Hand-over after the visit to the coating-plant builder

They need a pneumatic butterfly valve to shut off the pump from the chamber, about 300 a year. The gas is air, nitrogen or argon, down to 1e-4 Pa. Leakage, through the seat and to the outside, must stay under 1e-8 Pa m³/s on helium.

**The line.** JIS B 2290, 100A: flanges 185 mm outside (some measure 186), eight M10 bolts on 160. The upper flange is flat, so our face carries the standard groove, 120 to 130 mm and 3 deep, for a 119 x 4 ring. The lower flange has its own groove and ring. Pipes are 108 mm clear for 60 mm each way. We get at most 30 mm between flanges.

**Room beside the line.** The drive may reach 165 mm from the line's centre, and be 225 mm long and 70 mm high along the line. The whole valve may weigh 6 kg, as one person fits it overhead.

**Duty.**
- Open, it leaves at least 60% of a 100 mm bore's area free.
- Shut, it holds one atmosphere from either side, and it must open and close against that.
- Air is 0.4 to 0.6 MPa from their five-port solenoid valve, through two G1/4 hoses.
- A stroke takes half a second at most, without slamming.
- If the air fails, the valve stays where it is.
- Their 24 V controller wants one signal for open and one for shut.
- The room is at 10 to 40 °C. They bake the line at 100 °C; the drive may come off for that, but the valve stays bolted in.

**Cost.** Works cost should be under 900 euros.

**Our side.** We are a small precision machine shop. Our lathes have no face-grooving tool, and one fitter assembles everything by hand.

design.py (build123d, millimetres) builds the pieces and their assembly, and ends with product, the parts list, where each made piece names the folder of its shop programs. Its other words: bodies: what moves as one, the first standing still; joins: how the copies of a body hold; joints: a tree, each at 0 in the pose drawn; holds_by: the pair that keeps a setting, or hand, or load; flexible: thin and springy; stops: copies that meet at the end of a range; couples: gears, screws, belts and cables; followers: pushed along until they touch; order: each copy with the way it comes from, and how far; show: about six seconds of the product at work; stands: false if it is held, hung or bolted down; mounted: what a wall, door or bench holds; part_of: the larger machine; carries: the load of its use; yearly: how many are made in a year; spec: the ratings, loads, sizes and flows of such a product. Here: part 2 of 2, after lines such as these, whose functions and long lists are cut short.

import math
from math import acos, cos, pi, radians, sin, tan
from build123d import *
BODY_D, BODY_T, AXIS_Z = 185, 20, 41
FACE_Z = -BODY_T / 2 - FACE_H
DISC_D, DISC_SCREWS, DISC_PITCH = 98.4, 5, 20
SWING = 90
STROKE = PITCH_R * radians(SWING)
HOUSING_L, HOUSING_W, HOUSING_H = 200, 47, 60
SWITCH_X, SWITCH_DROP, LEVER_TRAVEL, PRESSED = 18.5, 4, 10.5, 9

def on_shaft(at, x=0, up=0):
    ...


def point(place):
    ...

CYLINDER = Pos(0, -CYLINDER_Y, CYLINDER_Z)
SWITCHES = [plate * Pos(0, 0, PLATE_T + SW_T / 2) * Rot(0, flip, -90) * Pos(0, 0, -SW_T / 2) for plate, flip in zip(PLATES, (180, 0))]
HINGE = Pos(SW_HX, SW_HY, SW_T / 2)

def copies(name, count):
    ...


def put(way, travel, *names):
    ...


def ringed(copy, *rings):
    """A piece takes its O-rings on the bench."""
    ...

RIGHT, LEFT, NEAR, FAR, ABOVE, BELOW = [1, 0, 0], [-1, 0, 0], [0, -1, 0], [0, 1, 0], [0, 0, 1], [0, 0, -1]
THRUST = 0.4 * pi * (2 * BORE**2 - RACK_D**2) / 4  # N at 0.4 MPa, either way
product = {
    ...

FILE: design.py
    "joints": [
        {"name": "stroke", "type": "slide", "on": "frame", "moves": "rack", "at": point(CYLINDER), "axis": LEFT, "range": [0, STROKE],
         "holds_by": ["Piston O-ring-1", "Housing-1"]},  # drive air holds it on its stop; without air, the friction of all seals
        {"name": "valve", "type": "hinge", "on": "frame", "moves": "disc", "at": point(on_shaft(0)), "axis": FAR, "range": [0, SWING]},
        {"name": "shut signal", "type": "hinge", "on": "frame", "moves": "shut lever", "at": point(SWITCHES[0] * HINGE), "axis": NEAR,
         "range": [-PRESSED, LEVER_TRAVEL - PRESSED]},
        {"name": "open signal", "type": "hinge", "on": "frame", "moves": "open lever", "at": point(SWITCHES[1] * HINGE), "axis": FAR,
         "range": [0, LEVER_TRAVEL]},
    ],
    "couples": [{"follows": "valve", "drive": "stroke", "ratio": SWING / STROKE, "between": ["Pinion-1", "Rack-1"]}],
    "stops": [{"joint": "stroke", "at": 0, "between": ["Hollow piston-1", "Housing-1"]},
              {"joint": "stroke", "at": STROKE, "between": ["Piston-1", "Housing-1"]}],
    # Each lever returns by its switch's own spring; the switches are delivered unwired, for 24 V signals only
    "followers": [{"joint": "shut signal", "between": ["Switch lever-1", "Cam-1"], "toward": -1},
                  {"joint": "open signal", "between": ["Switch lever-2", "Cam-1"], "toward": -1}],
    "order": [  # O-rings are stretched on or folded in, the circlip is spread, and all that has a thread is screwed in
        {"put": ["Body-1"]},
        {"put": ["Bush-1"], "path": [[0, -25, 0], [0, 0, 25]]},
        put(NEAR, 50, "Flanged bush-1"),
        ringed("Disc-1", put(ABOVE, 15, "Disc O-ring-1"), put(ABOVE, 15, "Clamp plate-1")),  # seat and vacuum rings get a film of PFPE vacuum grease
        put(ABOVE, 30, "@disc-1"),
        put(NEAR, 165, "Shaft-1"),
        ringed("Gland-1", put(FAR, 10, "Gland O-ring-1"), put(FAR, 20, *copies("Shaft O-ring", 2))),  # the same grease fills the room between the two
        put(NEAR, 60, "@gland-1"),
        put(NEAR, 15, *copies("Gland screw", 2)),
        put(NEAR, 40, "Thrust washer-1"),
        put(NEAR, 40, "Circlip-1"),
        put(ABOVE, 15, *copies("Lock washer", DISC_SCREWS)),
        put(ABOVE, 25, *copies("Disc screw", DISC_SCREWS)),  # tightened once the ring has centred the disc in the seat
        put(ABOVE, 20, "Key-1"),
        put(BELOW, 20, "Key-2"),
        put(NEAR, 40, "Pinion-1"),
        put(NEAR, 20, "Bearing outer ring-1", "Bearing inner ring-1"),
        {"group": "drive", "steps": [
            {"put": ["Housing-1"]},
            put(NEAR, 10, "Stopper-1", "Stopper-2"),
            put(RIGHT, 10, "Stopper-3"),
            put(FAR, 50, "Wave washer-1"),
            put(RIGHT, 165, "Rack-1"),  # rack, bores and air seals are greased
            *[step for n, piston, out in ((1, "Piston-1", RIGHT), (2, "Hollow piston-1", LEFT)) for step in (
                ringed(f"Partition-{n}", put([-out[0], 0, 0], 20, f"Partition O-ring-{n}", f"Rod O-ring-{n}")),
                put(out, 75, f"@partition-{n}"),
                ringed(piston, put(out, 15, f"Piston O-ring-{n}", f"Cushion O-ring-{n}"), put([-out[0], 0, 0], 15, f"Shim-{n}")),
                put(out, 70, f"@{piston.lower()}"))],
        ]},
        put(NEAR, 55, "@drive"),  # disc shut, rack on its shut stop and turned level from the open ends; then the shims are checked
        put(NEAR, 65, *copies("Mounting screw", 2)),
        *[step for n, out in ((1, RIGHT), (2, LEFT)) for step in (
            ringed(f"End plug-{n}", put([-out[0], 0, 0], 15, f"Plug O-ring-{n}")),
            put(out, 30, f"@end plug-{n}"))],
        put(NEAR, 15, "Cam-1"),
        put(NEAR, 10, "Cam washer-1"),
        put(NEAR, 25, "Cam screw-1"),
        put(NEAR, 20, *copies("Switch plate", 2)),
        put(NEAR, 25, *copies("Plate screw", 4)),
        *[put(NEAR, 20, f"Switch case-{n}", f"Switch lever-{n}", f"Switch terminals-{n}") for n in (1, 2)],
        put(NEAR, 20, *copies("Switch screw", 4)),
        put(NEAR, 25, *copies("Post", 4)),
        put(NEAR, 25, "Cover-1"),
        put(NEAR, 15, *copies("Cover screw", 4)),
    ],
    "show": [{"move": {"stroke": STROKE}, "seconds": 2.5}, {"move": {"stroke": STROKE}, "seconds": 1}, {"move": {"stroke": 0}, "seconds": 2.5}],
    "stands": False,
    "mounted": ["Body-1"],  # between the line's flanges, with the installer's eight M10 bolts and two rings 119 x 4
    "part_of": "vacuum line",
    "carries": [{"on": ["Disc-1"], "newtons": 800}],  # one atmosphere on the shut disc
    "spec": {
        "mates": [["Body-1", "JIS B 2290 VG100 flange, PCD 160", [0, 0, AXIS_Z + BODY_T / 2], ABOVE],
                  ["Body-1", "JIS B 2290 VF100 flange, PCD 160", [0, 0, AXIS_Z + FACE_Z], BELOW],
                  ["End plug-1", "G1/4"], ["End plug-2", "G1/4"]],
        # Only the valve is baked, with drive and switches taken off, and only the drive takes 6 bar
        "vacuum": ["Body-1"], "mbar": 1e-7, "bake_c": 120, "range_c": [5, 60], "bar": 6, "meets": ["air", "N2", "Ar"],
        "wetted": ["Body-1", "Disc-1", "Clamp plate-1", "Shaft-1", "Gland-1", "Disc O-ring-1", "Gland O-ring-1", "Shaft O-ring-1", "Bush-1",
                   "Flanged bush-1", *copies("Disc screw", DISC_SCREWS), *copies("Lock washer", DISC_SCREWS)],
        "size": [HOUSING_L, 241, HOUSING_H], "grams": 5150, "volts": 24,
        "work": [{"drive": "stroke", "by": "fluid", "out": "valve", "travel": SWING, "newtons": 9000, "rated": THRUST}],  # seats the ring against 1 bar
        "loads": [{"in": "Housing-1", "bar": 6}, {"on": "Disc-1", "newtons": 800, "way": ABOVE}],
        "flows": [{"of": "air", "bar": 1, "in": [-25, 0, AXIS_Z + BODY_T / 2 - 1], "out": [-25, 0, AXIS_Z + FACE_Z - 1],
                   "open": {"stroke": STROKE}, "shut": {"stroke": 0}, "bore": 35}],  # the open disc parts the 100 bore into two half moons
    },
}
